We run pallet warehouses where people and machines share the aisles, and we cannot staff the night shift. We want a driverless reach truck, without a cab, that moves pallets between floor and racks on its own.

1. Volume: 200 trucks a year.
2. Rated load 1,600 kg at a 600 mm load centre, placed on beams up to 3,000 mm. On the top beams, at 5,700 mm, 1,200 kg is enough.
3. Pallets are 800 × 1,200 and 1,000 × 1,200 mm, entered along the 1,200. Floor pallets stand close together, so only the forks may enter a row.
4. Forks must be exchangeable: ISO 2328 class 2A.
5. The forks correct a pallet's position by 70 mm to either side, and tilt back by 3°.
6. Forks from floor to top within 30 s. Travel at 1.3 m/s in both directions.
7. Our doors are 3,400 mm high. With the forks drawn in, the truck is at most 2,500 mm long and 1,250 mm wide. Without a load it weighs at most 3,100 kg.
8. Floors are dry and level, but have joints with steps of up to 8 mm. These must not cost it traction or braking.
9. People are detected to ISO 3691-4 in both directions of travel. A stop button is within reach on either side.
10. It charges itself in short pauses at our wall contacts (48 V, 150 A). One person can change the battery without a hoist.
11. Works cost: 45,000 dollars a truck. Tooling for the whole product: 20,000 dollars.
12. The maker is a steel fabricator with a small assembly hall. It has no plastics machines of its own, and buys in drives and hydraulics.

# The design

**What the brief means in numbers**

A beam at 5,700 mm needs the blades at about 5,900 mm: 100 mm from a EUR pallet's foot to the blade's top, and 100 mm of air. The load weighs 15.7 kN. It must be set down ahead of the load wheels, because only the forks may enter a row. Tipping over those wheels is the governing case.

**Getting the pallet past the wheels**

1. *The whole mast moves.* A pantograph on a fixed mast is about 300 mm deep when folded, which makes the truck about 2,526 mm long, over the limit. A mast on four rollers in the legs keeps it at 2,226 mm.

2. *Reach is 550 mm.* The load wheels end at x = 1,554 mm and the fork's heel then stands at 1,580, so the pallet clears the tyres by 26 mm. The load sits 753 mm ahead of the load axle: 1,600 × 0.753 = 1,205 kg m. The truck is estimated to hold about 1,730 kg m against it. The forks must rise about 340 mm before a pallet is drawn back over the wheel covers.

3. *The front reach rollers get their own track.* The load alone gives 15.7 × 1,081 / 329 / 2 = 26 kN a roller, and the mast's weight brings it to about 29. That is 0.418 × √(29,000 × 210,000 / (26.6 × 60.8)) = 811 MPa, about all an S355 flange bears. So the front pair runs on screwed 6 mm strips of 450 HB wear steel.

**Height under a 3.4 m door**

4. *Three mast stages.* Two stages with 600 mm of overlap would have to be about 3,530 mm high. Three give 2 × 2,150 + 2 × 1,050 = 6,400 mm of lift from a 3,000 mm mast.

5. *Rails are one 160 × 45 × 16 mm S355 channel,* nested side by side. The load bends each with 15.7 × 0.934 / 2 = 7.3 kN m, or 57 MPa. The same section serves the legs.

6. *Leaf chains double each ram's stroke.* A main chain carries about 10.4 kN and breaks at 66.7 kN.

**Keeping the drive wheel on the floor**

7. *Drive wheel and castor share a rocker,* pivoted on the middle line. With the load out, only about 450 kg is left on that end. A castor spring set for the empty truck's 530 kg would lift the drive wheel off. With the wheel 110 mm from the pivot and the castor 300, the wheel keeps 300/410 = 73%. The rocker's ±1.5° takes steps of 410 × sin 1.5° = 10.7 mm.

8. *Ballast is plain steel plate,* under the deck and beside the mast. A lead-acid battery of 13.4 kWh would weigh some 450 kg and save ballast, but suffers from charging in pauses. A 185 kg lithium iron phosphate battery takes it. It rolls out sideways on eight track rollers.

**Handling the forks**

9. *Tilt frame on a 30 mm shaft.* The load and forks give about 12.6 kN m. The cylinder acts 270 mm below the shaft, so it carries 47 kN.

10. *The slider hangs on greased acetal strips.* Rollers would need depth, which moves the load forward. The hook has 1.5 mm of play, because the weldments scatter by 1.1. The forks therefore nod by 1.5/257, about 0.3°.

**Seeing people in both directions**

11. *Two scanners in the skirt's corners, a third under the body, one in each flank.* Scanners on the leg tips would stand in the way of slider and pallet. The third scans 60 mm over the floor, under the mast's floor at 70 and the legs at 73; two ram nuts and the load wheels cast shadows to the sides, and so do the shanks of lowered forks. From 1.5 m/s the truck needs 0.375 + 1.125 m to stop, taking 0.25 s and 1.0 m/s². With a tenth and 215 mm added, past a 1,200 mm load that ends 1.78 m ahead of the third scanner, the field ends 3.65 m from that scanner, which covers 4. The flank scanners lie in windows in the legs' sides and scan 128 mm over the floor. Their middle stands 10 mm out from the leg and the wheel cap's screws 11.3 mm further, so up to the front of the wheel only a strip of 10 + 11.3 × 874 / 664 = 25 mm stays unseen. They reach 28 mm past the bumper, and routes are planned for that width. A load wheel bears (4,250 - 450) × 9.81 / 2 = 18.6 kN and bends the leg at the window with 18.6 × 0.81 = 15.1 kN m at most; the rail alone would bear that at 118 MPa.

12. *Navigation lidar on a cranked post,* above the closed mast. Its top is at 3,085 mm.

**What each axis needs and gets**

- Traction: rolling takes 4,250 × 9.81 × 0.02 × 0.115 = 96 N m. A 3 kW motor through 22:1 gives 215 rated, 750 peak.
- Steering: 14.6 kN × 0.6 × 22.5 mm = 197 N m on the spot. The gear motor gives 270 through a slewing ring.
- Main lift: 2 × 2,110 + 260 kg is 44 kN, or about 140 bar on two 45 mm rams. Relief is at 180.
- Free lift: about 37 kN, against 45 at 160 bar.
- Reach: about 3 kN of rolling drag, against 20 kN.
- Tilt: 12.6 kN m, against 16.6.
- Side shift: about 103 kN on the strips × 0.1 = 10 kN, against 23.5.

**Making 200 a year with little tooling**

- Frames, carriages and cross members: S355 and S235 plate, laser or flame cut and welded in jigs. Seats that set a gear mesh or a pin line are machined after welding.
- Rails and bars: sawn stock. Pins, hubs and sheaves: turned.
- Hood: 4 mm ABS, vacuum-formed over one tool with 3° of draft. An injection mould this size would take more than the tooling budget.
- Oil tank: rotationally moulded, for 14 l of oil.
- Bought: drive unit, slewing ring, cylinders, pump, valves, battery, inverters, sensors, forks.

**Lines over a moving mast**

Hoses and cables hang in a loop beside the far rail, then run over grooved sheaves of 57 mm radius. The largest hose there bends to 45. Combs grip them at each end. Only one pair of oil lines reaches the forks; a selector valve sends it to tilt or side shift. All five scanners, the buttons and the bumper feed a safety controller that cuts the drives and drops the brake.

**Order of assembly and service**

1. Weld and coat the frames.
2. Fit ballast, rocker, load wheels, reach tracks and reach cylinder.
3. Hang drive unit, castor, scanners and bumper.
4. Fit pump, valves, tank and the pre-wired control plate.
5. Build the mast from the inside out: fork carriage into the inner stage and that into the middle stage, both from below; then side rams and middle stage into the outer mast from above. Shim the guides as each stage is tried in, then add the chains.
6. Roll the mast into the legs, pin the cylinder, fit the end stops.
7. Hang tilt frame, slider and forks.
8. Fit post, battery, lines, doors and hood; fill, level the scans, test.

Tracks, strips, chains and tyres wear and can be changed. The hood's cable is long enough to set the hood down before unplugging it.

**Check against the brief**

1. Volume: the processes suit it, but 200 a year isn't shown: the hours per truck must be set against the hall's capacity.
2. Load and height: lift met, 6,400 mm where 5,900 - 44 = 5,856 are needed. Stability to be tested; the estimate is 1,600 kg up to 3,300 mm and 1,350 kg at the top. A 3,000 mm beam needs 3,200, too close for an estimate: if the test fails, ballast must be added.
3. Pallets: met, 26 mm ahead of the tyres, with blades 550 mm over both for the 600 between a EUR pallet's blocks.
4. Forks: met, class 2A, with a 407 mm slider and 76 mm drop.
5. Side shift ±80 mm and 4° back, for 70 and 3°: met. Near the floor, side shift works only with the mast fully out and the forks level or tilted up.
6. Lift: 1,050/147 + 2,150/130 = 24 s of 30, met. Speed: 1.5 m/s body first, for 1.3, met. Forks first, met only when travelling straight with the mast in, the forks raised and the field clear; otherwise missed, at 0.3 m/s. Question to the buyer: may routes with turns be driven body first, and is 0.3 m/s enough for the rest?
7. Height 3,085 of 3,400, length 2,226 of 2,500, width 1,154 of 1,250 mm: met. Mass: 2,650 kg of 3,100 estimated, to be weighed.
8. Steps: the drive wheel keeps its contact, met with 10.7 mm under one wheel at a time. Pulling away with a load while both load wheels stand against a sharp 8 mm step takes about 9 kN, and the drive gives 6.5 at its peak: missed. The controller must then back off and take the step at 0.3 m/s, to be tested loaded: that brings 4,250 × 0.3² / 2 = 191 J, and the missing 2.5 kN, which fade within some 12 mm, take only 15. The gearbox hangs only 20 mm over the floor, so sharp crests are out.
9. Detection: to be tested. The corner scanners leave a wedge along each flank, about 230 mm wide at the load wheel, which the third covers only in part. A turning truck could catch someone there, so each flank has a scanner of its own. It narrows the wedge to 25 mm, too little to stand in, and sees 4 m where the truck needs 1.5 to stop. Right ahead of each load wheel, a corner about 100 mm wide and 270 long stays hidden from it and from the third, room enough for a foot. This is open: a further safety sensor must cover it before release. Stop buttons on both sides, 1,141 mm over the floor: met.
10. Charging contacts for 150 A: met if the wall contacts stand out far enough. The truck's lie 577 - 540 = 37 mm behind the flank scanner's front, so the wall's must reach further than that. Question to the buyer: do they? 150 A bring 2.5 Ah a minute; whether the pauses suffice must be worked out from the truck's hourly use. Battery change: met at about 185 × 9.81 × 0.05 = 91 N of push, with a roller table 485 mm high alongside; it needs side guides, as the battery is 630 mm tall and 180 wide.
11. Cost and tooling: not costed. Cut plate, sawn rails, the formed hood and bought drives serve them. Before release, parts and hours must be summed against 45,000 dollars, and jigs and the tools for hood and tank against 20,000.
12. Maker's trade: met; plastics, drives and hydraulics are bought in.

design.py (build123d, millimetres) builds the pieces and their assembly, and ends with product, the parts list, where each made piece names the folder of its shop programs. Its other words: bodies: what moves as one, the first standing still; joins: how the copies of a body hold; joints: a tree, each at 0 in the pose drawn; stops: copies that meet at the end of a range; loops: pins that close a linkage; couples: gears, screws, belts and cables; rolls: how it runs on the floor; cables: drawn only; order: each copy with the way it comes from, and how far; show: about six seconds of the product at work; along: threaded on before the wire is fixed; carries: the load of its use; yearly: how many are made in a year; spec: the ratings, loads, sizes and flows of such a product; drives: what moves each axis; tools: tool points with their payload; unit: two parts of one bought reducer or screw. Part 1 of 7:

FILE: design.py
"""Cabless autonomous reach truck, 1,600 kg. x runs from the skirt toward the forks, the near side is -y."""
import functools
import math

from build123d import *


# ---------------------------------------------------------------- sizes: body
HALF_WIDTH = 515
SIDE_T = 8  # side plates and skirt
INSIDE = HALF_WIDTH - SIDE_T
EDGE_BREAK = 0.4  # chamfer on the cut edges that a hand meets, milled or ground before welding; small pieces are tumbled
SIDE_REAR = 558  # rear edge of the side plates above the legs
BODY_REAR = 533  # back of the rear wall and front of the mast's fixed ties: the inner stage's foot passes them with 10 to spare
REAR_T = 8  # rear wall and partition guide the battery
WALL_BALLAST = (322, 430, 1200)  # inner edge, foot and top of a counterweight on the wall's back, on each side of the mast
CLEARANCE = 73  # floor to the side plates
SKIRT_R, SKIRT_END, SKIRT_EDGE = 64, 92, 183
SKIRT_TONGUE = (-290, -180, 120)  # from, to and lower edge of the tongue beside the wheel opening
SCANNER_NOTCH = 288  # the side plates are cut back this far under the skirt, and the scanners look along the flanks
DECK_TOP, DECK_T = 420, 25
DECK_Z = DECK_TOP - DECK_T
DECK_TABS, TAB_PLAY = [(144, 213), (338, 410)], 0.2
BULKHEAD_X, BULKHEAD_T, BULKHEAD_TABS = 459, 25, [(113, 198), (287, 376)]
LEG_START = BULKHEAD_X + BULKHEAD_T
PARTITION_X, PARTITION_T, ROOF_TOP, ROOF_T = 316, 25, 1205, 25
ROOF_Z = ROOF_TOP - ROOF_T
RIB_Y, RIB_T, RIB_H, RIB_KNEE, RIB_TIP, RIB_SNIPE = -162, 20, 100, 110, (16, 15), 10  # the deck's rib is full height from its knee on; x and height of its tip; its corner clears the partition's weld
FRONT_LEAN, TOP_SLOPE, EDGE_R, KNEE_Z = 2.8, 16, 110, 1265  # the edge on which the hood meets the side plates
EDGE_KNEE = (SKIRT_R + (KNEE_Z - DECK_TOP) * math.tan(math.radians(FRONT_LEAN)), KNEE_Z)
DOOR, DOOR_T, DOOR_GAP, LEDGE_H, LEDGE_T = (333, 462, 533, 1177), 4, 2, 22, 6
DOOR_SCREWS = [(x, z) for x in (DOOR[0] + 20, DOOR[2] - 20) for z in (DOOR[1] + 12, DOOR[3] - 12)]
DOOR_GRIP = (433, 908, 108, 32)
SIDE_PLUG = (479, 410)
SIDE_STOP, SOCKET, SOCKET_SCREWS, SOUNDER, SOUNDER_SCREWS = (188, 1141), (193, 1008), (62, 62), (198, 895), (54, 54)
CHARGE, CHARGE_BLOCK, CHARGE_SCREWS = (155, 273), (140, 76, 25), 90
COVER_SCREWS = [(x, 211) for x in (118, 164, 210)]
FOOT = (283, 88, 30, 45)  # x, length, width, height
BUTTON_HOLE, BUTTON_SEAT = 22.5, (44, 4)  # IEC 60947-5-1 22 mm mounting hole, for panels to 6 mm: each side plate has a thin disc for it, welded in flush
LOOP_Y, LOOP_W, LOOP_Z, LOOP_H, LOOP_D = 461, 82, 1350, 112, 8

# ---------------------------------------------------------------- sizes: hood and screen
HOOD_WALL, HOOD_FLANGE, HOOD_DRAFT, SHOULDER_Y, SHOULDER_H, SHOULDER_R = 4, 28, 3, 474, 47, 20
CROWN = [(4, 505), (-10, 570), (26, 1300), (55, 1363), (540, 1499)]  # side view of the raised face and top
CROWN_Y, CROWN_BASE_Y, CROWN_FOOT, CROWN_R, HOOD_BLENDS = 412, 453, 500, 18, (12, 11)  # the radii that a formed sheet takes
SCREEN_Z, RECESS, RECESS_DEPTH, RECESS_BEVEL, RECESS_BLEND = 1122, (352, 226), 15, 20, 11
WINDOW, WINDOW_EAR, PANEL_SCREWS, PANEL_T = (340, 214), 26, (316, 190), 6
SCREEN, SCREEN_DEPTH, SCREEN_SCREWS = (204, 156), 38, (150, 176)
PANEL_KNOB, PANEL_LAMP, PANEL_START, PANEL_KEY, PANEL_STOP = (-137, 36), (-137, -45), (137, 49), (137, 1), (137, -47)
HOOD_SCREWS_FRONT, HOOD_SCREWS_TOP, HOOD_SCREW_H, HOOD_WASHER_T, HOOD_GAP, POST_GAP = (88, 615), (45, 320), 9, 1.7, 1, 3

# ---------------------------------------------------------------- sizes: bumper and ballast
BUMPER_Z, BUMPER_T, BUMPER_X, BUMPER_Y, BUMPER_END, BUMPER_R = 86, 6, -32, 535, 266, 85
CORNER, GUARD_W, GUARD_T, GUARD_HANGERS, GUARD_HOLES = (112, 403), 270, 4, 100, (75, 122, 108)
STAY_D, STAY_WALL, STAYS = 25, 6, [(118, 330), (222, 435)]  # the bumper hangs on four stays behind the corner guards
# The scanners hang head down in the skirt's corners and scan 146 over the floor, from across the front to 10 degrees off each flank.
SCANNER_Z, SCANNER_H, SCANNER_SCREWS, SCANNER_BLOCK = 130, 51, [(x, 37) for x in (-35, 35)], (100, 40, 75)
# A third one hangs in the bulkhead's foot and looks toward the forks, 60 over the floor: under mast, legs, slider and load, and over the lowered blades
FORK_SCANNER, FORK_SCANNER_WAY, SCANNER_LEAD = (393, 44), (58, 115), 42  # x of its back and z of its cap; half width and top of its notch; its lead, from its back
SCANNER_BRACKET_T, SCANNER_BRACKET_NECK, SCANNER_BRACKET_BOLTS = 5, 50, [(0, z) for z in (140, 190)]
# One more lies in a window in each leg's side and looks along the flank, 128 over the floor; its middle stands 10 out from the leg
FLANK_SCANNER, FLANK_DEPTH, FLANK_WINDOW = (680, 112), 48, (617, 102, 743, 192)  # x of its middle and z of its cap; its back lies this far behind the leg's face
FLANK_BRACKET, FLANK_SCREWS = (84, 57.5, 64, 140), (148, 44)  # half length, middle of its walls, height, and its middle over the floor
FLANK_LEAD, FLANK_WAY_D = (575, 478, 1240), 14  # the leads come through the rear wall at this height and go down into the legs
WING_X, WING_Y, WING_FOOT, WING_SCREW_Y = (212, BUMPER_END), 496, 28, 17
BALLAST_Z, BALLAST_X, BALLAST_Y = 195, (12, 455), {-1: 178, 1: 310}
BALLAST_BOLTS = {-1: [(60, -210), (60, -370), (285, -465)], 1: [(50, 340), (150, 480), (285, 480)]}
HEEL_T, HEEL_BOLTS, CROSS_BALLAST = 100, [(260, 360), (400, 440)], (65, 285, 60)  # a slab under the far ballast; one on the bulkhead, from y to y and its thickness
CORNER_WAY, CHARGE_WAY, DECK_WAY = (54, 461), (CHARGE[0], -474), (72, -64)  # cable ways in the deck
CORNER_WAY_D, CHARGE_WAY_D, DECK_WAY_D, LEAD_HOLE = 26, 44, 40, 9

# ---------------------------------------------------------------- sizes: legs and wheels
RAIL_W, RAIL_H, RAIL_T = 160, 45, 16  # the channel of mast and legs
# The rails are S355, which bears 820 MPa under a roller: the mast's rollers give 750 at most and the rear reach rollers 600. The front ones give 820, and run on a track of wear steel.
LEG_INNER, LEG_Z, LEG_PLATE_T, LEG_TAB = 350, 155, 10, (500, 545)
LEG_END = 1499  # rail and wheel carrier end 16 behind the reached-out slider, which so shifts aside at floor level
TRACK, TRACK_W, TRACK_T, TRACK_SCREWS = (500, 1465), 30, 6, (515, 1450)  # on each rail's lower flange; its screws lie outside the rollers' travel
LEG_WEB = LEG_INNER + RAIL_H - RAIL_T
TRACK_Y, TRACK_Z = LEG_WEB - 0.5 - TRACK_W / 2, LEG_Z - RAIL_W / 2 + RAIL_T
LEG_TOP = LEG_Z + RAIL_W / 2 + LEG_PLATE_T
AXLE_X, WHEEL_D, WHEEL_W, HUB_D, HUB_BORE = 1427, 254, 102, 180, 80
CARRIER_X, CARRIER_T, MUDGUARD_R, MUDGUARD_T, MUDGUARD_W = 1200, 25, 134, 6, 110
MUDGUARD_ARC = (27, 200)
AXLE_Y = LEG_INNER + RAIL_H + CARRIER_T
WHEEL_GAP, WHEEL_BEARING, BEARING_SEATS, HUB_GROOVE = 6, (50, 90, 20), (6, 70), (93.5, 3.15)  # 6210-2RS from the hub's inner face, DIN 472 groove
CAP_D, CAP_T, CAP_PCD = 208, 5, 156
CASTOR, CASTOR_D, CASTOR_W, CASTOR_TRAIL, CASTOR_BOLTS, CASTOR_PLATE, CASTOR_SEAT_T = (282, -300), 130, 70, 35, (105, 105), 133, 20

# ---------------------------------------------------------------- sizes: drive unit
STEER, DRIVE_D, DRIVE_W = (215, 110), 230, 90
DRIVE_Z = DRIVE_D / 2
MODULE, RING_TEETH, PINION_TEETH, BACKLASH = 3, 112, 18, 0.2
PINION = (STEER[0], STEER[1] - MODULE * (RING_TEETH + PINION_TEETH) / 2)
PINION_Z, PINION_W, PINION_BORE, KEY_W, KEY_TOP = 345, 36, 22, 6, 13.8  # DIN 6885 key 6 x 6
RING_Z, RING_INNER_Z, RING_INNER_R, RING_OUTER_R, FLANGE_T = 340, 352, 120, 150, 18
LAYSHAFT_Y, HELICAL_RATIO, BEVEL_RATIO, HUB_PCD = 85, 4, 5.5, 80
MOTOR_TOP, TIE_ROD_R, BRAKE_PCD, BRAKE_H, INPUT_SCREW_Z = 640, 88, 132, 50, 290
STEER_BOLTS, ZERO_SWITCH = (90, 90), (STEER[0] - RING_OUTER_R, STEER[1])
RING_SEAT, RING_PILOT, MOTOR_WAY, STEER_SPIGOT, SEAT_PLAY = 268, 2, 206, 70, 0.05  # the ring's pilot and the steering motor's spigot set the mesh
FEELER_TEETH, FEELER_TOOTH, FEELER_Z, FEELER_W = 16, 76, 366, 15  # the steering encoder's pinion, and the ring's tooth at which it stands
STEER_ENCODER, STEER_ENCODER_SCREWS, FEELER_BORE, FEELER_FLAT = (42, 52, 24), 54, 10, 4  # diameter, height and spigot
DOG_R, DOG_W, DOG_T, DOG_STOP = 196, 40, 10, 174  # the steering's stop dog meets the rocker's arm or the far ballast at 95 degrees
LEAD_R, LEAD_PLATE_T, LEAD_GROMMET, PHASE_D = 104, 3, 16, 12  # the motor's leads rise this far from the steering axis

# ---------------------------------------------------------------- sizes: rocker
# Drive unit and castor stand on one rocker, pivoted on the truck's middle line: the drive wheel keeps three quarters of that end's weight, whatever the load and the floor.
ROCKER_Z, ROCK, ROCKER_GAP, ROCKER_FAR, ROCKER_NEAR = 362, 1.5, 3, 258, -150  # 1.5 degrees let one wheel climb a 10 mm step
ROCKER_BLOCK, ROCKER_BLOCK_X, ROCKER_BOLTS, ROCKER_EAR, ROCKER_PLAY = (100, 25), (SIDE_T, 395), (-36, 36), (56, 20), 0.3
BUSH_BORE, BUSH_D, BUSH_FLANGE, BUSH_T = 30, 34, 42, 2  # ISO 3547, in the rocker's and the tilt frame's pivots
ARM_T, ARM_END = 60, -350
ARM_X = CASTOR[0] - ARM_T / 2

# ---------------------------------------------------------------- sizes: hydraulics, battery and controls
PUMP, PUMP_BOLTS = (205, -320), (160, 160)
TANK_SIZE, TANK_WALL, TANK_PLAY, STRAP_T, STRAP_W = (240, 195, 380), 5, 0.3, 2, 30  # 14 l of oil, of which the rams draw 10.2
TANK_HOLES = {"breather": (-70, -50, 25), "sensor": (42, 55, 25), "suction": (40, -50, 38), "filter": (-65, 45, 50)}  # x, y, diameter
TANK = (PARTITION_X - TANK_PLAY - TANK_SIZE[0] / 2, 367)
CHOCK, CHOCK_SCREWS = (20, 60, 40), [(0, -18), (0, 18)]
CHOCK_AT = Pos(TANK[0] - TANK_SIZE[0] / 2 - TANK_PLAY - CHOCK[0] / 2, TANK[1] + 25, DECK_TOP)
STRAP_BOLTS = [(TANK[0], TANK[1] + s * (TANK_SIZE[1] / 2 + 18)) for s in (-1, 1)]
STRAP_LUG, STRAP_STEP = (25, 12, PARTITION_X - TANK[0] + STRAP_W / 2), 28  # the strap's near foot stands on a lug over the rocker
VALVES, VALVE_BOLTS = (-335, 950), (170, 60)
BATTERY, BATTERY_RAILS, BATTERY_LUGS = (343, 523, -440, 470, 485, 1115), (367, 498), [(x, 1138) for x in (405, 460)]
BATTERY_ROLLER, BATTERY_ROLLERS, BATTERY_RAIL_T = (32, 14), (-420, -150, 120, 390), 15
ROLLER_STUD = (12, 12, 25)  # KR 32: diameter, plain length and whole length; the rest is M12 x 1.5
BATTERY_PLUG, BATTERY_PLUGS, PLUG_SPIGOT = (90, 58, 30), [(445, z) for z in (1080, 1018, 956)], (60, 40, 15)  # the truck's, the charging socket's and the charging contacts', right behind the near door
BATTERY_WAY, BATTERY_SLOT = (-462, 1026), (210, 50)  # for their leads: the pulled plugs stay behind the near door, and the battery rolls out through the far one
HOSE_WAY, WAY_SLOT, HOSE_BRIDGE_X = (362, 1290), (130, 40), 360
PLATE, PLATE_T = (-235, 815, 495, 1185), 8
PLATE_BOLTS = [(y, z) for y in (PLATE[0] + 14, PLATE[2] - 14) for z in (PLATE[1] + 14, PLATE[3] - 14)]
PLATE_X = PARTITION_X - PLATE_T
CONTROLS = {  # y, z, width, height, depth, power studs, sockets
    "pump inverter": (-105, 915, 165, 180, 95, 5, 5), "traction inverter": (60, 915, 140, 180, 75, 5, 5), "steering drive": (195, 905, 100, 150, 55, 2, 7),
    "converter": (305, 910, 90, 170, 45, 2, 8), "fan": (420, 915, 120, 120, 38, 0, 0), "fuse": (-193, 1085, 80, 150, 60, 4, 3), "contactor": (-112, 1090, 76, 120, 60, 2, 1),
    "computer": (20, 1100, 170, 130, 60, 0, 8), "safety controller": (155, 1094, 90, 172, 90, 0, 22), "network switch": (395, 1100, 50, 134, 70, 0, 8), "inertial unit": (455, 1080, 44, 70, 25, 0, 1),
    "precharge unit": (-212, 935, 40, 110, 50, 0, 3)}
FUSE_STUDS, FUSE_MIDDLE = (40, 62), (0, -15)  # two ANL fuses side by side, 62 between the bolts of each
HOOD_SOCKET, HOOD_SOCKET_SIZE, HOOD_SOCKET_SCREWS, HOOD_SPIGOT, HOOD_PLUG_H = (-370, 1165), (60, 42, 40), 76, (44, 27, 15), 45
PANEL_BOX, PANEL_BOX_SCREWS = (90, 60, 24), (75, 75)  # VESA 75
BOARD_PLUGS = {"supply": (-46, 41), "bus": (-14, 41), "lamps": (10, 41), "sounder": (28, 41), "fan": (46, 41), "lower": (-46, -41), "lift": (-24, -41), "reach": (0, -41), "auxiliary": (24, -41), "mast": (46, -41)}
BOARD_AT, BOARD, BOARD_T, BOARD_SCREWS, STANDOFF_H = (280, 1100), (140, 100), 1.6, (130, 90), 10

# ---------------------------------------------------------------- sizes: reach carriage and mast
REACH, MAIN_STROKE, FREE_STROKE, SHIFT, TILT = 550, 2150, 1050, 80, (-2, 4)  # the chains double both strokes to 6,400 of lift
MAST_X, STAGE_GAP = 696, 3
MAST_REAR, MAST_FRONT = MAST_X - RAIL_W / 2, MAST_X + RAIL_W / 2
OUTER_Y = 285  # the backs of the rails
MIDDLE_Y = OUTER_Y - RAIL_H - STAGE_GAP
INNER_Y = MIDDLE_Y - RAIL_H - STAGE_GAP
CARRIAGE_Y = INNER_Y - RAIL_H - STAGE_GAP
OUTER_Z, MIDDLE_Z, INNER_Z = (90, 3000), (100, 2990), (232, 2980)
ROLLER_D, ROLLER_W, ROLLER_BORE, ROLLER_RACE, STUB_COLLAR, PILOT = RAIL_W - 2 * RAIL_T - 0.4, 25.6, 60, 90, 6, 25
REACH_ROLLER_D, REACH_ROLLER_W, REACH_ROLLER_Z = ROLLER_D - TRACK_T, 30.6, LEG_Z + TRACK_T / 2
SHIM_T, SIDE_PLAY = 2, 0.5  # the shim behind each roller and each head guide is chosen from 0.3 to 4, at the widest place of the painted stage when it is tried in
REACH_ROLLERS, MIDDLE_ROLLERS, INNER_ROLLERS, CARRIAGE_ROLLERS = (549, 878), (260, 700), (268, 735), (300, 700)
CHEEK_T, FLOOR_T, FLOOR_X, REAR_TIE_T = 25, 20, BODY_REAR, 20
REACH_LINE, REACH_PINS, LUG_T, EYE_W = (-125, 125), (60, 800), 15, 30
BUFFER_Y, BUFFER_L = OUTER_Y + CHEEK_T / 2, 20
REACH_RESERVE = 10  # the cylinder's stroke left when the cheeks meet the buffers, which give until the rear rollers meet the bulkhead
STOP_SCREWS, STOP_T = [(LEG_END - 14, LEG_Z + z) for z in (-48, 48)], 20
HEAD_T, HEAD_STOP, HEAD_SLOT, HEAD_EARS = 12, (731, 2964), (727, 2825, 30, 12), [(2610, 2650), (2820, 2900)]
GUIDE = (RAIL_W - 2 * RAIL_T - 1, RAIL_H - RAIL_T + STAGE_GAP - SIDE_PLAY - SHIM_T, 30)  # closes the top of each rail: it stops the next stage's rollers and steadies its back
GUIDE_SCREWS, MIDDLE_GUIDE_Z, INNER_GUIDE_Z = [s * (HEAD_STOP[0] - MAST_X) for s in (-1, 1)], 2972, 2888
TOP_TIE, BRACE, ANCHOR_TIE_Z, ANCHOR_TIE_T = (497, 2925, 12, 60), (BODY_REAR - 15, 1990, 15, 55), 2655, 40
HOSE_NOTCH_R = 10  # in the anchor tie, at the roots of the chains' tongues
RAM, RAM_D, RAM_LUG_Z, RAM_PORT, RAM_GLAND_Z, RAM_TOP, MIDDLE_HEAD_T = (578, 230), 55, 2380, (275, 2548), 2630, 2930, 50
CHAIN_H, CHAIN_PIN = 15, 6  # leaf chain BL544, ISO 4347 LH1044, 23 wide
SHEAVE_R, SHEAVE_W, HOSE_R, JOURNAL, EAR_T = 50, 32, 57, 30, 20
SHEAVE_PLATE_X, SHEAVE_PLATE_T, SHEAVE_Y, SHEAVE_Z, HOSE_SHEAVE_Z = 523, 20, 132, 2868, 2862  # the head lies so close over the sheaves that no chain or hose can leave them
SHEAVE_FACE = SHEAVE_PLATE_X + SHEAVE_PLATE_T
CHAIN_X = SHEAVE_FACE + (SHEAVE_W + 1) / 2
FOOT_TIE_Z, FOOT_TIE_T, FOOT_TIE_SCREWS = (102, 198, 228), 50, (122, 176)  # its underside, the top of its ends and of its middle
TIE_T, TIE_H, TIE_Y, INNER_TIES = 12, 75, 186, (INNER_Z[0], 505, 1425, 2395, 2905)
FINGER_Z, SEAT_Z, COLLAR_Z = (z + TIE_H for z in INNER_TIES[:3])
SEAT_T, FREE_RAM_D, YOKE_Z, YOKE, YOKE_PIN_Z, YOKE_CAP_T, EAR_Y, EAR_PIN_Z = 20, 70, 1795, (60, 80, 104), 1838, 8, 74, 1938
YOKE_TOP, YOKE_FLOOR, YOKE_WELL, FINGER_T = YOKE_Z + YOKE[2], 14, 20, 40
FREE_CHAIN_Y = YOKE[1] / 2 + (SHEAVE_W + 1) / 2
SIDE_ARM_Z, SIDE_ARM_H, SIDE_ARM_SCREWS, SIDE_ARM_T, SIDE_ARM_L, SIDE_EYE = 1143, 68, (-35, 35), 5, 175, (150, -16)
HEIGHT_ENCODER, JUNCTION_BOX, HOSE_PLATE_X, HOSE_PLATE_Y = (503, -14), (490, 118), 520, (-110, 195)
ENCODER, ENCODER_SCREWS, REACH_ENCODER, LIFT_ENCODER = (60, 75, 70), 95, (-60, 290), (812, 64)
MAST_SWITCH, SWITCH_SIZE, SWITCH_SCREWS = (267, 2576), (70, 16, 8), 56  # y and z on the rail's rear flange
CLIP_AT, CLIP_WAY, CLIP_H = (604, 268), 19, 14
WIRE_OFFSET = 24  # an encoder's wire from its middle

# ---------------------------------------------------------------- sizes: hoses and their combs
# The hoses are thermoplastic mast hose, SAE 100R18, 210 bar: DN10 bends to R50, DN8 to R45 and DN5 to R25. The cables are made for drag chains, and bend to 7.5 diameters.
LINE_D = {"main lift": 17, "free lift": 14, "aux A": 10, "aux B": 10, "bus": 7, "Ethernet": 6, "ram": 10, "eye": 4}
LOOP_LINES = ("free lift", "aux B", "aux A", "Ethernet", "bus", "main lift")  # from the body to the mast
MAST_LINES = ("Ethernet", "bus", "aux A", "aux B", "free lift")  # over the middle stage's sheave
FORK_LINES = MAST_LINES[-2::-1]  # over the ram head's sheave
CROSS_LINES = ("ram", "eye")  # across the mast's head
LOOP_GAP, LANE_GAP, CROSS_GAP, SHEAVE_FLANGE, HOSE_RIM, LINE_GRIP = 4, 1.5, 7, 2.5, 9, 0.5  # a comb's ways are 0.5 narrower and shallower than their lines
COMB_H, COMB_W, COMB_PLATE_T, CLAMP_SCREWS, MAST_CLAMP_SCREWS, LINE_CLAMP_SCREWS = 22, 30, 8, 98, 68, 52
LOOP_BRACKET_X, LOOP_BRACKET_Z, MAST_CLAMP, LINE_CLAMP, CARRIAGE_CLAMP_Y = 760, (1400, 1900), (554, 52, 2575), (580, -29, 483), -88

# ---------------------------------------------------------------- sizes: fork carriage, slider and forks
CARRIAGE_T, PIVOT, TILT_LINE, TILT_PLATE_X, TILT_PLATE_T = 20, (865, 477), 207, 840, 30
TILT_FACE = TILT_PLATE_X + TILT_PLATE_T
TILT_BORE, TILT_D, TILT_PINS, TILT_EYES, TILT_LUGS = 70, 83, (775, 927), (88, 36), (20, 25)  # the pin's x, the eye's width and the lugs' thickness at the cylinder's foot and at its rod
HOLDING_VALVE, HOLDING_SCREWS, TILT_PAD = (42, 60, 40), (28, 44), (39, 46)  # the valve's pad lies this far along the barrel and over its axis
HITCH_Z, SELECTOR, SELECTOR_BOLTS, SENSOR_WAY, CARRIAGE_TIE = 347, (806, -93), 64, (812, -12), (790, 620, 80)
PIVOT_PLAY, PIVOT_BUSHES = 0.5, (26, 16)  # a long bush from inside and a short one from outside in each upright
UPRIGHT_Y, UPRIGHT_T = CARRIAGE_Y + PIVOT_PLAY + BUSH_T, 40
NECK_BEVEL = 12  # weld preparation in each upright behind the top bar, filled flush under the wear strip
BAR_X, BAR_W, LOW_BAR_W, TOP_BAR, LOW_BAR = 922, 35, 60, (359, 60, 640), (127, 50, 560)  # z, height, length
LOW_BAR_X = BAR_X + BAR_W - LOW_BAR_W
STRIP, STRIP_SCREWS, STRIP_WEAR, NIPPLE_Y = (560, 20, 8), (-250, 0, 250), 2, (-80, 80)  # the screws' heads lie 2 under the running face
HOOK_PLAY = 1.5  # behind the rear strip: the two weldments and the strips scatter by 1.1, and the forks' weight draws the lip onto its strip
FORK_Z, FORK_DROP, SLIDER_H, LIP_W, LIP_H, LIP_ANGLE = 4, 76, 407, 16, 13, 20  # ISO 2328 class 2A, whose drop lifts slider and hooks by 47
SLIDER_X, SLIDER_T, SLIDER_Y, SLIDER_Z = BAR_X + BAR_W + STRIP[2], 25, 327, FORK_Z + FORK_DROP
SLIDER_FACE, SLIDER_TOP = SLIDER_X + SLIDER_T, SLIDER_Z + SLIDER_H
SLIDER_WINDOW, HOOK_BAR, HOOK_LIP, KEEPER_Y, KEEPER_Z, KEEPER_SCREWS = (228, 187, 357), (70, 25), (15, 25), 160, 113, (-16, 16)
SHIFT_D, SHIFT_Z, SHIFT_EYE, SHIFT_CLOSED, SHIFT_EYE_D, WAIST_X = 60, 298, 119, 302, 44, 906
SHIFT_X = SLIDER_X - SHIFT_D / 2 - 1
SHIFT_ROD_Y = SHIFT_EYE - SHIFT_CLOSED - SHIFT
FORK_Y, FORK_L, FORK_W, FORK_T, FORK_TOP, FORK_EYE = 225, 1150, 100, 40, SLIDER_TOP + 25, (35, 3)  # the tip sensor's length, and how far it lies behind the steel nose
FORK_NOTCHES = (155, FORK_Y, 275)  # the middle pair spans 550, for the 600 between the blocks of a EUR pallet, EN 13698-1
FORK_HEEL = SLIDER_FACE + FORK_T
REST_X, REST_W, REST_T, REST_BAR_T, REST_Z, REST_PITCH, REST_BOLTS = 965, 45, 8, 6, (242, 548, 916), 118, (256, 376)
REST_HOLES = (399, 412)  # tapped for a load sensor's bracket
PALLET_CAMERA_SCREWS = (-60, 60)

# ---------------------------------------------------------------- sizes: sensor post
POST, POST_WALL, POST_X, POST_TOP_X, CRANK_Z, CRANK_ANGLE, POST_TOP = 80, 4, 480, 266, 1935, 52, 2950
CRANK_L = (POST_X - POST_TOP_X) / math.sin(math.radians(CRANK_ANGLE))
CRANK_TOP = CRANK_Z + CRANK_L * math.cos(math.radians(CRANK_ANGLE))
POST_FOOT_T, POST_BOLTS, POST_WAY_Z, POST_WAY_D = 12, [(x, y) for x in (405, 503) for y in (-72, 72)], 1270, 44
POST_Z = ROOF_TOP + POST_FOOT_T
HEAD_X, HEAD_Y, HEAD_H, CAP_PLATE_T, BRIDGE_T, THIN_T = (205, 330), 55, 40, 5, 4, 3
VISOR_Z = POST_TOP + CAP_PLATE_T + HEAD_H
VISOR_ANGLE, VISOR_L, LIDAR_X, LIDAR_SCREWS, CAMERA_AT, CAMERA_SCREWS = 37, 166, 263, (70, 70), 112, (40, 60)
LAMP_Z, LAMP_SCREWS, BEACON_X, BEACON_Z, AERIAL_Z, BEACON_L, AERIAL_L = (2290, 2320), 56, 247, 2625, 2865, 290, 160

# ---------------------------------------------------------------- threads and directions
PITCH = {3: 0.5, 4: 0.7, 5: 0.8, 6: 1, 8: 1.25, 10: 1.5, 12: 1.75, 16: 2}
CLEAR = {3: 3.4, 4: 4.5, 5: 5.5, 6: 6.6, 8: 9, 10: 11, 12: 13.5, 16: 17.5}  # ISO 273 medium
UP, DOWN, FORE, AFT, NEAR, FAR = (0, 0, 1), (0, 0, -1), (1, 0, 0), (-1, 0, 0), (0, -1, 0), (0, 1, 0)
BOTH = (-1, 1)


# ---------------------------------------------------------------- places

def facing(way, point, x_dir=None):
    """The place at a point whose z runs the given way."""
    return Location(Plane(point, x_dir=x_dir or (FAR if way[0] else FORE), z_dir=way))


def side(y):
    """For a plate drawn in (x, z), whose thickness runs from y toward the near side."""
    return facing(NEAR, (0, y, 0))


def sides(y, t):
    """The same on both sides, from y outward."""
    return [side(-y), side(y + t)]


def cross(x):
    """For a plate drawn in (y, z), whose thickness runs from x toward the forks."""
    return facing(FORE, (x, 0, 0))


def levels(z, t):
    """For a level plate drawn on the far side: turned over for the near side, then as drawn."""
    return [facing(DOWN, (0, 0, z + t)), Pos(0, 0, z)]


def outward(y, points):
    """Places at points (x, z) on both sides, whose z points away from the middle."""
    return [facing((0, s, 0), (x, s * y, z)) for s in BOTH for x, z in points]


def grid(pitch, centre=(0, 0)):
    return [(centre[0] + i * pitch[0] / 2, centre[1] + k * pitch[1] / 2) for i in BOTH for k in BOTH]


def circle(r, angles, centre=(0, 0)):
    return [(centre[0] + r * math.cos(math.radians(a)), centre[1] + r * math.sin(math.radians(a))) for a in angles]


def on(places, points, z=0, way=UP):
    """Places at points (x, y) and height z of each of some other places."""
    return [place * facing(way, (x, y, z)) for place in places for x, y in points]


def mirrored(half):
    """An outline that is symmetric about its second axis, from its right half."""
    return [*half, *[(-u, v) for u, v in reversed(half)]]


def plan(places):
    return [(place.position.X, place.position.Y) for place in places]


def copies(piece, places):
    return [place * piece for place in places]


HERE = [Location()]


# ---------------------------------------------------------------- features

def area(x0, y0, x1, y1, r=0, mode=Mode.ADD):
    with Locations(((x0 + x1) / 2, (y0 + y1) / 2)):
        if r:
            RectangleRounded(abs(x1 - x0), abs(y1 - y0), r, mode=mode)
        else:
            Rectangle(abs(x1 - x0), abs(y1 - y0), mode=mode)


def holes(d, points):
    with Locations(*points):
        Circle(d / 2, mode=Mode.SUBTRACT)


def block(x0, x1, y0, y1, z0, z1, mode=Mode.ADD):
    with Locations(((x0 + x1) / 2, (y0 + y1) / 2, (z0 + z1) / 2)):
        Box(abs(x1 - x0), abs(y1 - y0), abs(z1 - z0), mode=mode)


def boss(d, z0, z1, points=((0, 0),), place=Location(), mode=Mode.ADD):
    """Cylinders from z0 to z1 at points of a place."""
    with Locations(*on([place], points, (z0 + z1) / 2)):
        Cylinder(d / 2, abs(z1 - z0), mode=mode)


def bore(d, z0, z1, points=((0, 0),), place=Location()):
    boss(d, z0, z1, points, place, Mode.SUBTRACT)


def blind(d, depth, places):
    """Blind tapped holes into the faces at some places: the thread, the drill's run-on and its point."""
    core, end = round(d - PITCH[d], 1) / 2, depth + 3 * PITCH[d]
    with Locations(*places):
        add(turned([(0, 0), (d / 2, 0), (d / 2, -depth), (core, -depth), (core, -end), (0, -end - 0.6 * core)]), mode=Mode.SUBTRACT)


def countersink(d, places, deeper=0):
    """For the head of an ISO 10642 screw."""
    with Locations(*places):
        Cone(0, 1.12 * d + deeper, 1.12 * d + deeper, align=(Align.CENTER, Align.CENTER, Align.MAX), mode=Mode.SUBTRACT)


def turned(profile):
    """A solid of revolution about z from its half section, (radius, z)."""
    with BuildPart() as part:
        with BuildSketch(Plane.XZ):
            Polygon(*profile, align=None)
        revolve(axis=Axis.Z)
    return part.part


def ring(inner, outer, z0, z1):
    return turned([(inner / 2, z0), (outer / 2, z0), (outer / 2, z1), (inner / 2, z1)])


def folded(path, t, r):
    """The section of a sheet that is bent with inner radius r at the corners of its middle line."""
    with BuildSketch() as section:
        with BuildLine():
            FilletPolyline(*path, radius=r + t / 2)
        trace(line_width=t)
    return section.sketch


def flat_bar(width, height, length):
    """A sawn bar along z from 0."""
    with BuildPart() as bar:
        with BuildSketch():
            Rectangle(width, height)
        extrude(amount=length)
    return bar.part


def gear_outline(teeth):
    """Involute teeth of 20 degrees, the first one on +x."""
    pitch_r = MODULE * teeth / 2
    base, root, tip = pitch_r * math.cos(math.radians(20)), pitch_r - 1.25 * MODULE, pitch_r + MODULE

    def involute(r):
        angle = math.acos(min(base / r, 1))
        return math.tan(angle) - angle

    def flank(r, k, s):
        angle = 2 * math.pi * k / teeth + s * ((math.pi * MODULE / 2 - BACKLASH) / (2 * pitch_r) + involute(pitch_r) - involute(r))
        return r * math.cos(angle), r * math.sin(angle)

    start, edges = max(base, root), []
    for k in range(teeth):
        edges += [Edge.make_three_point_arc(*(flank(r, k, s) for r in (start, pitch_r + 0.1 * MODULE, tip))) for s in BOTH]
        edges += [Edge.make_line(flank(tip, k, -1), flank(tip, k, 1)), Edge.make_line(flank(root, k, 1), flank(root, k + 1, -1))]
        if base > root:
            edges += [Edge.make_line(flank(root, k, s), flank(base, k, s)) for s in BOTH]
    return Face(Wire.combine(edges)[0])


# ---------------------------------------------------------------- standard parts

def hexagon(across, z0, z1, mode=Mode.ADD):
    extrude(Face(Wire.make_polygon([(x, y, z0) for x, y in circle(across / math.sqrt(3), range(0, 360, 60))])), amount=z1 - z0, mode=mode)


@functools.cache
def cap_screw(d, length):
    """ISO 4762."""
    head, key = {3: (5.5, 2.5), 4: (7, 3), 5: (8.5, 4), 6: (10, 5), 8: (13, 6), 10: (16, 8), 12: (18, 10), 16: (24, 14)}[d]
    with BuildPart() as screw:
        boss(d, -length, 0)
        boss(head, 0, d)
        hexagon(key, 0.45 * d, d, Mode.SUBTRACT)
    return screw.part


@functools.cache
def button_screw(d, length):
    """ISO 7380."""
    head, key = {4: (7.6, 2.5), 5: (9.5, 3), 6: (10.5, 4), 8: (14, 5), 10: (17.5, 6)}[d]
    with BuildPart() as screw:
        add(turned([(0, -length), (d / 2, -length), (d / 2, 0), (head / 2, 0), (head / 2, 0.1 * d), (0.36 * head, 0.4 * d), (0.4 * d, 0.55 * d), (0, 0.55 * d)]))
        hexagon(key, 0.15 * d, d, Mode.SUBTRACT)
    return screw.part


@functools.cache
def hex_screw(length):
    """ISO 4017 M8, threaded to the head."""
    with BuildPart() as screw:
        boss(8, -length, 0)
        hexagon(13, 0, 5.3)
    return screw.part


def make_shoulder_screw():
    """ISO 7379, 10 x 50 with an M8 thread; the shoulder stands on z = 0."""
    with BuildPart() as screw:
        boss(8, -13, 0)
        boss(10, 0, 50)
        boss(16, 50, 57)
        hexagon(5, 53, 57, Mode.SUBTRACT)
    return screw.part


@functools.cache
def sunk_screw(d, length):
    """ISO 10642."""
    with BuildPart() as screw:
        add(turned([(0, -length), (d / 2, -length), (d / 2, -0.62 * d), (1.12 * d, 0), (0, 0)]))
        hexagon({5: 3, 6: 4, 10: 6, 12: 8}[d], -0.4 * d, 0, Mode.SUBTRACT)
    return screw.part


def nut(across, d, height):
    with BuildPart() as part:
        hexagon(across, 0, height)
        bore(d, 0, height)
    return part.part


def lock_nut(d):
    """ISO 7040, with its nylon insert."""
    across, height, collar, top = {6: (10, 5.2, 9.4, 7), 16: (24, 14.8, 22.6, 19.6)}[d]
    with BuildPart() as part:
        add(nut(across, d, height))
        add(ring(d, collar, height, top))
    return part.part


def circlip(groove, width, lug, gap, thickness=1.2):
    """DIN 471; it thins toward its lugs."""
    r, across = groove / 2, gap / 2 + 2
    with BuildPart() as clip:
        with BuildSketch():
            with Locations((0, 0.2 * width)):
                Circle(r + 0.8 * width)
            area(-across - 2, -0.6 * r, across + 2, -r - lug)
            Circle(r + lug, mode=Mode.INTERSECT)
            holes(groove, [(0, 0)])
            area(-gap / 2, 0, gap / 2, -groove, mode=Mode.SUBTRACT)
            holes(2, [(s * across, -math.sqrt((r + lug - 2) ** 2 - across ** 2)) for s in BOTH])
        extrude(amount=thickness)
    return clip.part


def make_nipple():
    """DIN 3405 flush grease nipple, M6."""
    with BuildPart() as nipple:
        hexagon(7, 0, 3)
        boss(6, -6, 0)
        bore(1.5, -6, 3)
    return nipple.part


def grommet(hole, inside, length):
    """A rubber sleeve with a flange, tight in its hole."""
    r = hole / 2 + 0.2
    return turned([(inside / 2, -length), (r - 1, -length), (r, 1 - length), (r, 0), (r + 3, 0), (r + 3, 2), (inside / 2, 2)])


def slot_grommet(slot, length):
    """The same for the slots in partition and rear wall."""
    with BuildPart() as sleeve:
        for grow, amount, mode in ((0.4, -length, Mode.ADD), (6, 2, Mode.ADD), (-6, -length, Mode.SUBTRACT), (-6, 2, Mode.SUBTRACT)):
            with BuildSketch():
                SlotOverall(slot[0] + grow, slot[1] + grow)
            extrude(amount=amount, mode=mode)
    return sleeve.part


def bearing_ring(sizes, outer):
    """One ring of a sealed ball bearing; the outer one holds balls and seals."""
    d, outside, width = sizes
    parting = d + 0.32 * (outside - d)
    seat, race, inward = (outside / 2, parting / 2 + 0.05, -0.8) if outer else (d / 2, parting / 2, 0.8)
    return turned([(race, 0), (seat + inward, 0), (seat, 0.8), (seat, width - 0.8), (seat + inward, width), (race, width)])


# ---------------------------------------------------------------- chassis

def edge_z(x):
    return KNEE_Z + (x - EDGE_KNEE[0]) * math.tan(math.radians(TOP_SLOPE))


def side_plate(near):
    """The body's side and the leg's outer face in one plate, slotted for the tabs of deck, bulkhead and leg top."""
    with BuildPart() as plate:
        with BuildSketch() as outline:
            Polygon((SKIRT_END, SKIRT_EDGE), (SCANNER_NOTCH, SKIRT_EDGE), (SCANNER_NOTCH, CLEARANCE), (AXLE_X, CLEARANCE), (AXLE_X, LEG_TOP), (SIDE_REAR, LEG_TOP),
                    (SIDE_REAR, edge_z(SIDE_REAR)), EDGE_KNEE, (SKIRT_R, DECK_TOP), (SKIRT_END, DECK_TOP), align=None)
            fillet(outline.vertices().sort_by_distance((*EDGE_KNEE, 0))[0], EDGE_R)
            holes(2 * (MUDGUARD_R + MUDGUARD_T + TAB_PLAY), [(AXLE_X, WHEEL_D / 2)])
            area(*DOOR, r=4, mode=Mode.SUBTRACT)
            for a, b in DECK_TABS:
                area(a - TAB_PLAY, DECK_Z - TAB_PLAY, b + TAB_PLAY, DECK_TOP + TAB_PLAY, mode=Mode.SUBTRACT)
            for a, b in BULKHEAD_TABS:
                area(BULKHEAD_X - TAB_PLAY, a - TAB_PLAY, LEG_START + TAB_PLAY, b + TAB_PLAY, mode=Mode.SUBTRACT)
            area(LEG_TAB[0] - TAB_PLAY, LEG_TOP - LEG_PLATE_T - TAB_PLAY, LEG_TAB[1] + TAB_PLAY, LEG_TOP + TAB_PLAY, mode=Mode.SUBTRACT)
            holes(BUTTON_SEAT[0] + 2 * TAB_PLAY, [SIDE_STOP])
            holes(9, [SIDE_PLUG])  # for a plug weld to the deck
            area(*FLANK_WINDOW, r=8, mode=Mode.SUBTRACT)
            holes(6, grid(FLANK_SCREWS, (FLANK_SCANNER[0], FLANK_BRACKET[3])))
            if near:
                holes(52, [SOCKET])
                holes(36, [CHARGE])
                holes(5, grid(SOCKET_SCREWS, SOCKET))
                holes(6, circle(CHARGE_SCREWS / 2, (0, 180), CHARGE))
                holes(4, COVER_SCREWS + grid(SOUNDER_SCREWS, SOUNDER))
                with Locations(Location(SOUNDER, 50)):
                    for k in range(-2, 3):  # the sounder's grille
                        with Locations((0, 11 * k)):
                            SlotOverall(2 * math.sqrt(29 ** 2 - (11 * k) ** 2), 6, mode=Mode.SUBTRACT)
        extrude(amount=SIDE_T)
    return plate.part


def make_button_plate():
    with BuildPart() as plate:
        with BuildSketch():
            Circle(BUTTON_SEAT[0] / 2)
            holes(BUTTON_HOLE, [(0, 0)])
        extrude(amount=BUTTON_SEAT[1])
    return plate.part


SKIRT_PATH = [(SKIRT_END, -HALF_WIDTH + SIDE_T / 2), (SIDE_T / 2, -HALF_WIDTH + SIDE_T / 2), (SIDE_T / 2, HALF_WIDTH - SIDE_T / 2), (SKIRT_END, HALF_WIDTH - SIDE_T / 2)]


def make_skirt():
    with BuildPart() as skirt:
        extrude(Plane.XY.offset(SKIRT_EDGE) * folded(SKIRT_PATH, SIDE_T, SKIRT_R - SIDE_T), amount=DECK_TOP - SKIRT_EDGE, dir=UP)
        block(0, SIDE_T, *SKIRT_TONGUE, SKIRT_EDGE)
    return skirt.part


RING_BOLTS = circle(RING_INNER_R, range(0, 360, 45), STEER)
ROCKER_OUTLINE = [(37, -28), (110, -28), (110, -84), (132, -95), (150, ROCKER_NEAR), (318, ROCKER_NEAR), (391, -30), (391, 30), (368, 70), (368, 160), (PARTITION_X + PARTITION_T, ROCKER_FAR), (110, ROCKER_FAR), (45, 160), (45, 60), (37, 28)]
ROCKER_BLOCK_BOLTS = [(x + ROCKER_BLOCK[1] / 2, y) for x in ROCKER_BLOCK_X for y in ROCKER_BOLTS]


def rock_gap(y):
    """What the rocker rises at y before it meets its stop."""
    return abs(y) * math.sin(math.radians(ROCK))


def make_deck():
    """Carries the pump, tank and battery; the rocker lies in its opening."""
    with BuildPart() as deck:
        with BuildSketch() as outline:
            area(SIDE_T, -INSIDE, BODY_REAR, INSIDE)
            fillet(outline.vertices().group_by(Axis.X)[0], SKIRT_R - SIDE_T)
            for a, b in DECK_TABS:
                area(a, -HALF_WIDTH, b, HALF_WIDTH)
            add(offset(Polygon(*ROCKER_OUTLINE, align=None, mode=Mode.PRIVATE), ROCKER_GAP, kind=Kind.INTERSECTION, mode=Mode.PRIVATE), mode=Mode.SUBTRACT)
            holes(CLEAR[12], ROCKER_BLOCK_BOLTS)
            holes(10, grid(PUMP_BOLTS, PUMP))
            holes(8, STRAP_BOLTS[1:] + plan(on([CHOCK_AT], CHOCK_SCREWS)))
            holes(CLEAR[16], BALLAST_BOLTS[-1] + BALLAST_BOLTS[1])
            holes(CORNER_WAY_D, [(CORNER_WAY[0], s * CORNER_WAY[1]) for s in BOTH])
            holes(CHARGE_WAY_D, [CHARGE_WAY])
            holes(DECK_WAY_D, [DECK_WAY])
        extrude(amount=DECK_T)
    return deck.part

def make_bulkhead():
    """Ties the roots of the legs together; it is notched for the reach cylinder and the fork-side scanner."""
    with BuildPart() as bulkhead:
        with BuildSketch():
            area(-INSIDE, CLEARANCE, INSIDE, DECK_Z)
            for a, b in BULKHEAD_TABS:
                area(-HALF_WIDTH, a, HALF_WIDTH, b)
            area(REACH_LINE[0] - 42, 0, REACH_LINE[0] + 90, REACH_LINE[1] + 42, r=15, mode=Mode.SUBTRACT)
            area(-FORK_SCANNER_WAY[0], 0, *FORK_SCANNER_WAY, r=10, mode=Mode.SUBTRACT)
            holes(8, [(s * BUFFER_Y, LEG_Z) for s in BOTH] + SCANNER_BRACKET_BOLTS)
            holes(5, circle(ENCODER_SCREWS / 2, (0, 180), REACH_ENCODER))
            holes(26, [REACH_ENCODER])
        extrude(amount=BULKHEAD_T)
    return bulkhead.part


def make_partition():
    """Between the drive bay and the battery; its arch over the rocker is that one's stop on the far side."""
    with BuildPart() as partition:
        with BuildSketch():
            area(-INSIDE, DECK_TOP, INSIDE, ROOF_TOP)
            holes(8, PLATE_BOLTS + grid(VALVE_BOLTS, VALVES))
            holes(5, circle(HOOD_SOCKET_SCREWS / 2, (0, 180), HOOD_SOCKET))
            area(ROCKER_NEAR - 10, DECK_TOP, ROCKER_FAR + 10, DECK_TOP + rock_gap(ROCKER_FAR), mode=Mode.SUBTRACT)
            with Locations(BATTERY_WAY):
                SlotOverall(*BATTERY_SLOT, rotation=90, mode=Mode.SUBTRACT)
        extrude(amount=PARTITION_T)
    return partition.part


def make_roof():
    """Over the battery; the post stands on it."""
    with BuildPart() as roof:
        with BuildSketch():
            area(PARTITION_X + PARTITION_T, -INSIDE, BODY_REAR - REAR_T, INSIDE)
            holes(12, POST_BOLTS)
        extrude(amount=ROOF_T)
    return roof.part


def make_rear_wall():
    """Closes the body toward the mast, up to the hood."""
    edge = edge_z(BODY_REAR - REAR_T)
    with BuildPart() as wall:
        with BuildSketch():
            Polygon(*mirrored([(INSIDE, DECK_TOP), (INSIDE, edge + 18), (SHOULDER_Y - 6, edge + 40), (CROWN_Y + 34, edge + 40), (CROWN_Y - 12, edge + 101)]), align=None)
            with Locations(HOSE_WAY):
                SlotOverall(*WAY_SLOT, mode=Mode.SUBTRACT)
            holes(FLANK_WAY_D, [(s * FLANK_LEAD[1], FLANK_LEAD[2]) for s in BOTH])
        extrude(amount=REAR_T)
    return wall.part


BATTERY_ROLLER_Z = BATTERY[4] - BATTERY_ROLLER[0] / 2
BATTERY_STUDS = [facing((s, 0, 0), (x + s * BATTERY_RAIL_T / 2, y, BATTERY_ROLLER_Z)) for s, x in zip((1, -1), BATTERY_RAILS) for y in BATTERY_ROLLERS]


def make_battery_rail():
    """Carries four of the battery's rollers and bridges the rocker."""
    with BuildPart() as rail:
        with BuildSketch():
            area(20 - INSIDE, DECK_TOP, INSIDE - 20, BATTERY[4] - 2)
            area(ROCKER_NEAR + 40, DECK_TOP, ROCKER_FAR + 10, DECK_TOP + 12, mode=Mode.SUBTRACT)
            holes(ROLLER_STUD[0], [(y, BATTERY_ROLLER_Z) for y in BATTERY_ROLLERS])
        extrude(amount=BATTERY_RAIL_T)
    return rail.part


def make_roller_stud():
    """Of a stud-type track roller KR 32; its plain shank lies in the rail's reamed hole, with a nut behind."""
    width, r, length = BATTERY_ROLLER[1], ROLLER_STUD[0] / 2, ROLLER_STUD[2]
    with BuildPart() as stud:
        add(turned([(0, -length), (r - 1, -length), (r, 1 - length), (r, 0), (10.5, 0), (10.5, 1), (8, 1), (8, width - 0.6), (10.5, width - 0.6), (10.5, width + 0.6), (0, width + 0.6)]))
        hexagon(6, width - 5, width + 1, Mode.SUBTRACT)
    return stud.part


def make_battery_roller():
    d, width = BATTERY_ROLLER
    return turned([(10.7, 0.6), (d / 2, 0.6), (d / 2, width + 0.6), (10.7, width + 0.6), (10.7, width - 0.7), (8.03, width - 0.7), (8.03, 1.1), (10.7, 1.1)])


def make_battery_bracket():
    with BuildPart() as bracket:
        with BuildSketch():
            area(BATTERY_LUGS[0][0] - 25, BATTERY[5] + 6, BATTERY_LUGS[1][0] + 25, ROOF_Z)
            holes(10, BATTERY_LUGS)
        extrude(amount=15)
    return bracket.part


def make_tank_chock():
    """Unscrewed, it lets the tank slide out."""
    with BuildPart() as chock:
        add(flat_bar(*CHOCK))
        bore(CLEAR[8], 0, CHOCK[2], CHOCK_SCREWS)
    return chock.part


def make_door_ledge():
    with BuildPart() as ledge:
        with BuildSketch():
            area(DOOR[0] + 10, 0, DOOR[2] - 10, LEDGE_H)
            holes(5, [(x, z - DOOR[1]) for x, z in DOOR_SCREWS[::2]])
        extrude(amount=LEDGE_T)
    return ledge.part


def make_door():
    with BuildPart() as door:
        with BuildSketch():
            area(DOOR[0] + DOOR_GAP, DOOR[1] + DOOR_GAP, DOOR[2] - DOOR_GAP, DOOR[3] - DOOR_GAP, r=10)
            holes(CLEAR[5], DOOR_SCREWS)
            with Locations(DOOR_GRIP[:2]):
                SlotOverall(*DOOR_GRIP[2:], mode=Mode.SUBTRACT)
        extrude(amount=DOOR_T)
    return door.part


def make_hood_tab():
    with BuildPart() as tab:
        with BuildSketch():
            area(-14, 0.4 - HOOD_SCREW_H, 14, 7)
            holes(5, [(0, 0)])
        extrude(amount=6)
    return tab.part


def make_service_cover():
    (x0, z), (x1, _) = COVER_SCREWS[0], COVER_SCREWS[-1]
    with BuildPart() as cover:
        with BuildSketch():
            area(x0 - 12, z - 10, x1 + 12, z + 11, r=2)
            area(x0, z - 38, x0 + 60, z, r=2)
            holes(CLEAR[4], COVER_SCREWS)
        extrude(amount=THIN_T)
    return cover.part


LOOP_R = 12


def make_guard_loop():
    with BuildPart() as loop:
        with BuildLine():
            FilletPolyline((-LOOP_W / 2, 0), (-LOOP_W / 2, LOOP_H), (LOOP_W / 2, LOOP_H), (LOOP_W / 2, 0), radius=LOOP_R)
        with BuildSketch(Plane((-LOOP_W / 2, 0, 0), z_dir=FAR)):
            Circle(LOOP_D / 2)
        sweep()
    return loop.part


def make_reach_lug():
    """Two of these hold the reach cylinder's foot."""
    x, z = REACH_PINS[0], REACH_LINE[1]
    with BuildPart() as lug:
        with BuildSketch():
            Polygon((SIDE_T, SKIRT_EDGE), (x - 28, z - 28), (x + 26, z - 28), (x + 26, z + 40), (x + 60, DECK_Z), (SIDE_T, DECK_Z), align=None)
            holes(25, [(x, z)])
        extrude(amount=LUG_T)
    return lug.part


def make_deck_rib():
    """Stands on the deck beside the rocker's opening, and takes the reach lugs' moment to the partition."""
    (x, tip), top = RIB_TIP, DECK_TOP + RIB_H
    with BuildPart() as rib:
        with BuildSketch():
            Polygon((x, DECK_TOP), (PARTITION_X - RIB_SNIPE, DECK_TOP), (PARTITION_X, DECK_TOP + RIB_SNIPE), (PARTITION_X, top), (RIB_KNEE, top), (x, DECK_TOP + tip), align=None)
        extrude(amount=RIB_T)
    return rib.part


def ballast(s):
    """A flame-cut counterweight under the deck, with a corner guard and two bumper stays under it. The near one is notched for the castor's arm, the far one has a nose for the steering's stop dog."""
    (x0, x1), y0, y1 = BALLAST_X, s * BALLAST_Y[s], s * (INSIDE - 4)
    corner, notch = [CORNERS[s > 0]], CASTOR_PLATE / 2 + 10
    with BuildPart() as slab:
        with BuildSketch():
            Polygon((x0, y0), (x1, y0), (x1, y1), (x0 + 100, y1), (x0, y1 - s * 100), align=None)
            if s < 0:
                area(CHARGE[0] - 25, y1 - 20, CHARGE[0] + 25, CHARGE_WAY[1] + 35, r=15, mode=Mode.SUBTRACT)
                area(CASTOR[0] - notch, y0 + 20, CASTOR[0] + notch, CASTOR[1] - notch, r=15, mode=Mode.SUBTRACT)
            else:
                area(ARM_X, STEER[1] + DOG_STOP, ARM_X + ARM_T, y0)
        extrude(amount=DECK_Z - BALLAST_Z)
        blind(16, 34, on(HERE, BALLAST_BOLTS[s], DECK_Z - BALLAST_Z))
        blind(10, 24, on(HERE, stays(s), 0, DOWN))
        blind(8, 20, on(HERE, plan(guard_hangers(corner)), 0, DOWN))
        if s > 0:
            blind(16, 34, on(HERE, HEEL_BOLTS, 0, DOWN))
    return slab.part


def make_heel_ballast():
    """Hangs under the far ballast, behind the bumper."""
    y0, y1, x0 = BALLAST_Y[1], INSIDE - 4, 135
    with BuildPart() as slab:
        with BuildSketch():
            Polygon((x0, y0), (BALLAST_X[1], y0), (BALLAST_X[1], y1), (x0 + y1 - y0, y1), align=None)
            holes(CLEAR[16], HEEL_BOLTS)
        extrude(amount=HEEL_T)
    return slab.part


def make_cross_ballast():
    """On the bulkhead, behind the drive unit."""
    y0, y1, t = CROSS_BALLAST
    with BuildPart() as slab:
        with BuildSketch():
            area(y0, CLEARANCE + 8, y1, DECK_Z - 8, r=10)
        extrude(amount=t)
    return slab.part


def make_wall_ballast():
    """Fills the corner between rear wall and side plate."""
    y, low, high = WALL_BALLAST
    with BuildPart() as slab:
        with BuildSketch():
            area(0, low, INSIDE - y, high, r=10)
        extrude(amount=SIDE_REAR - BODY_REAR)
    return slab.part


# ---------------------------------------------------------------- rocker

ROCKER_BLOCKS = [facing((s, 0, 0), (x, 0, ROCKER_Z), (0, s, 0)) for s, x in zip(BOTH, (ROCKER_BLOCK_X[0] + ROCKER_BLOCK[1], ROCKER_BLOCK_X[1]))]  # on their inner faces: y is up, z points outward
EAR_FACE = BUSH_T + ROCKER_PLAY
STEER_ENCODER_AT = Pos(*STEER, DECK_TOP) * Rot(0, 0, 360 * FEELER_TOOTH / RING_TEETH) * Pos(MODULE * (RING_TEETH + FEELER_TEETH) / 2, 0)
STEER_ENCODER_HOLES = circle(STEER_ENCODER_SCREWS / 2, (45, 225))
FEELER_AT = STEER_ENCODER_AT * Location((0, 0, FEELER_Z - DECK_TOP), (0, 0, 180 / FEELER_TEETH))
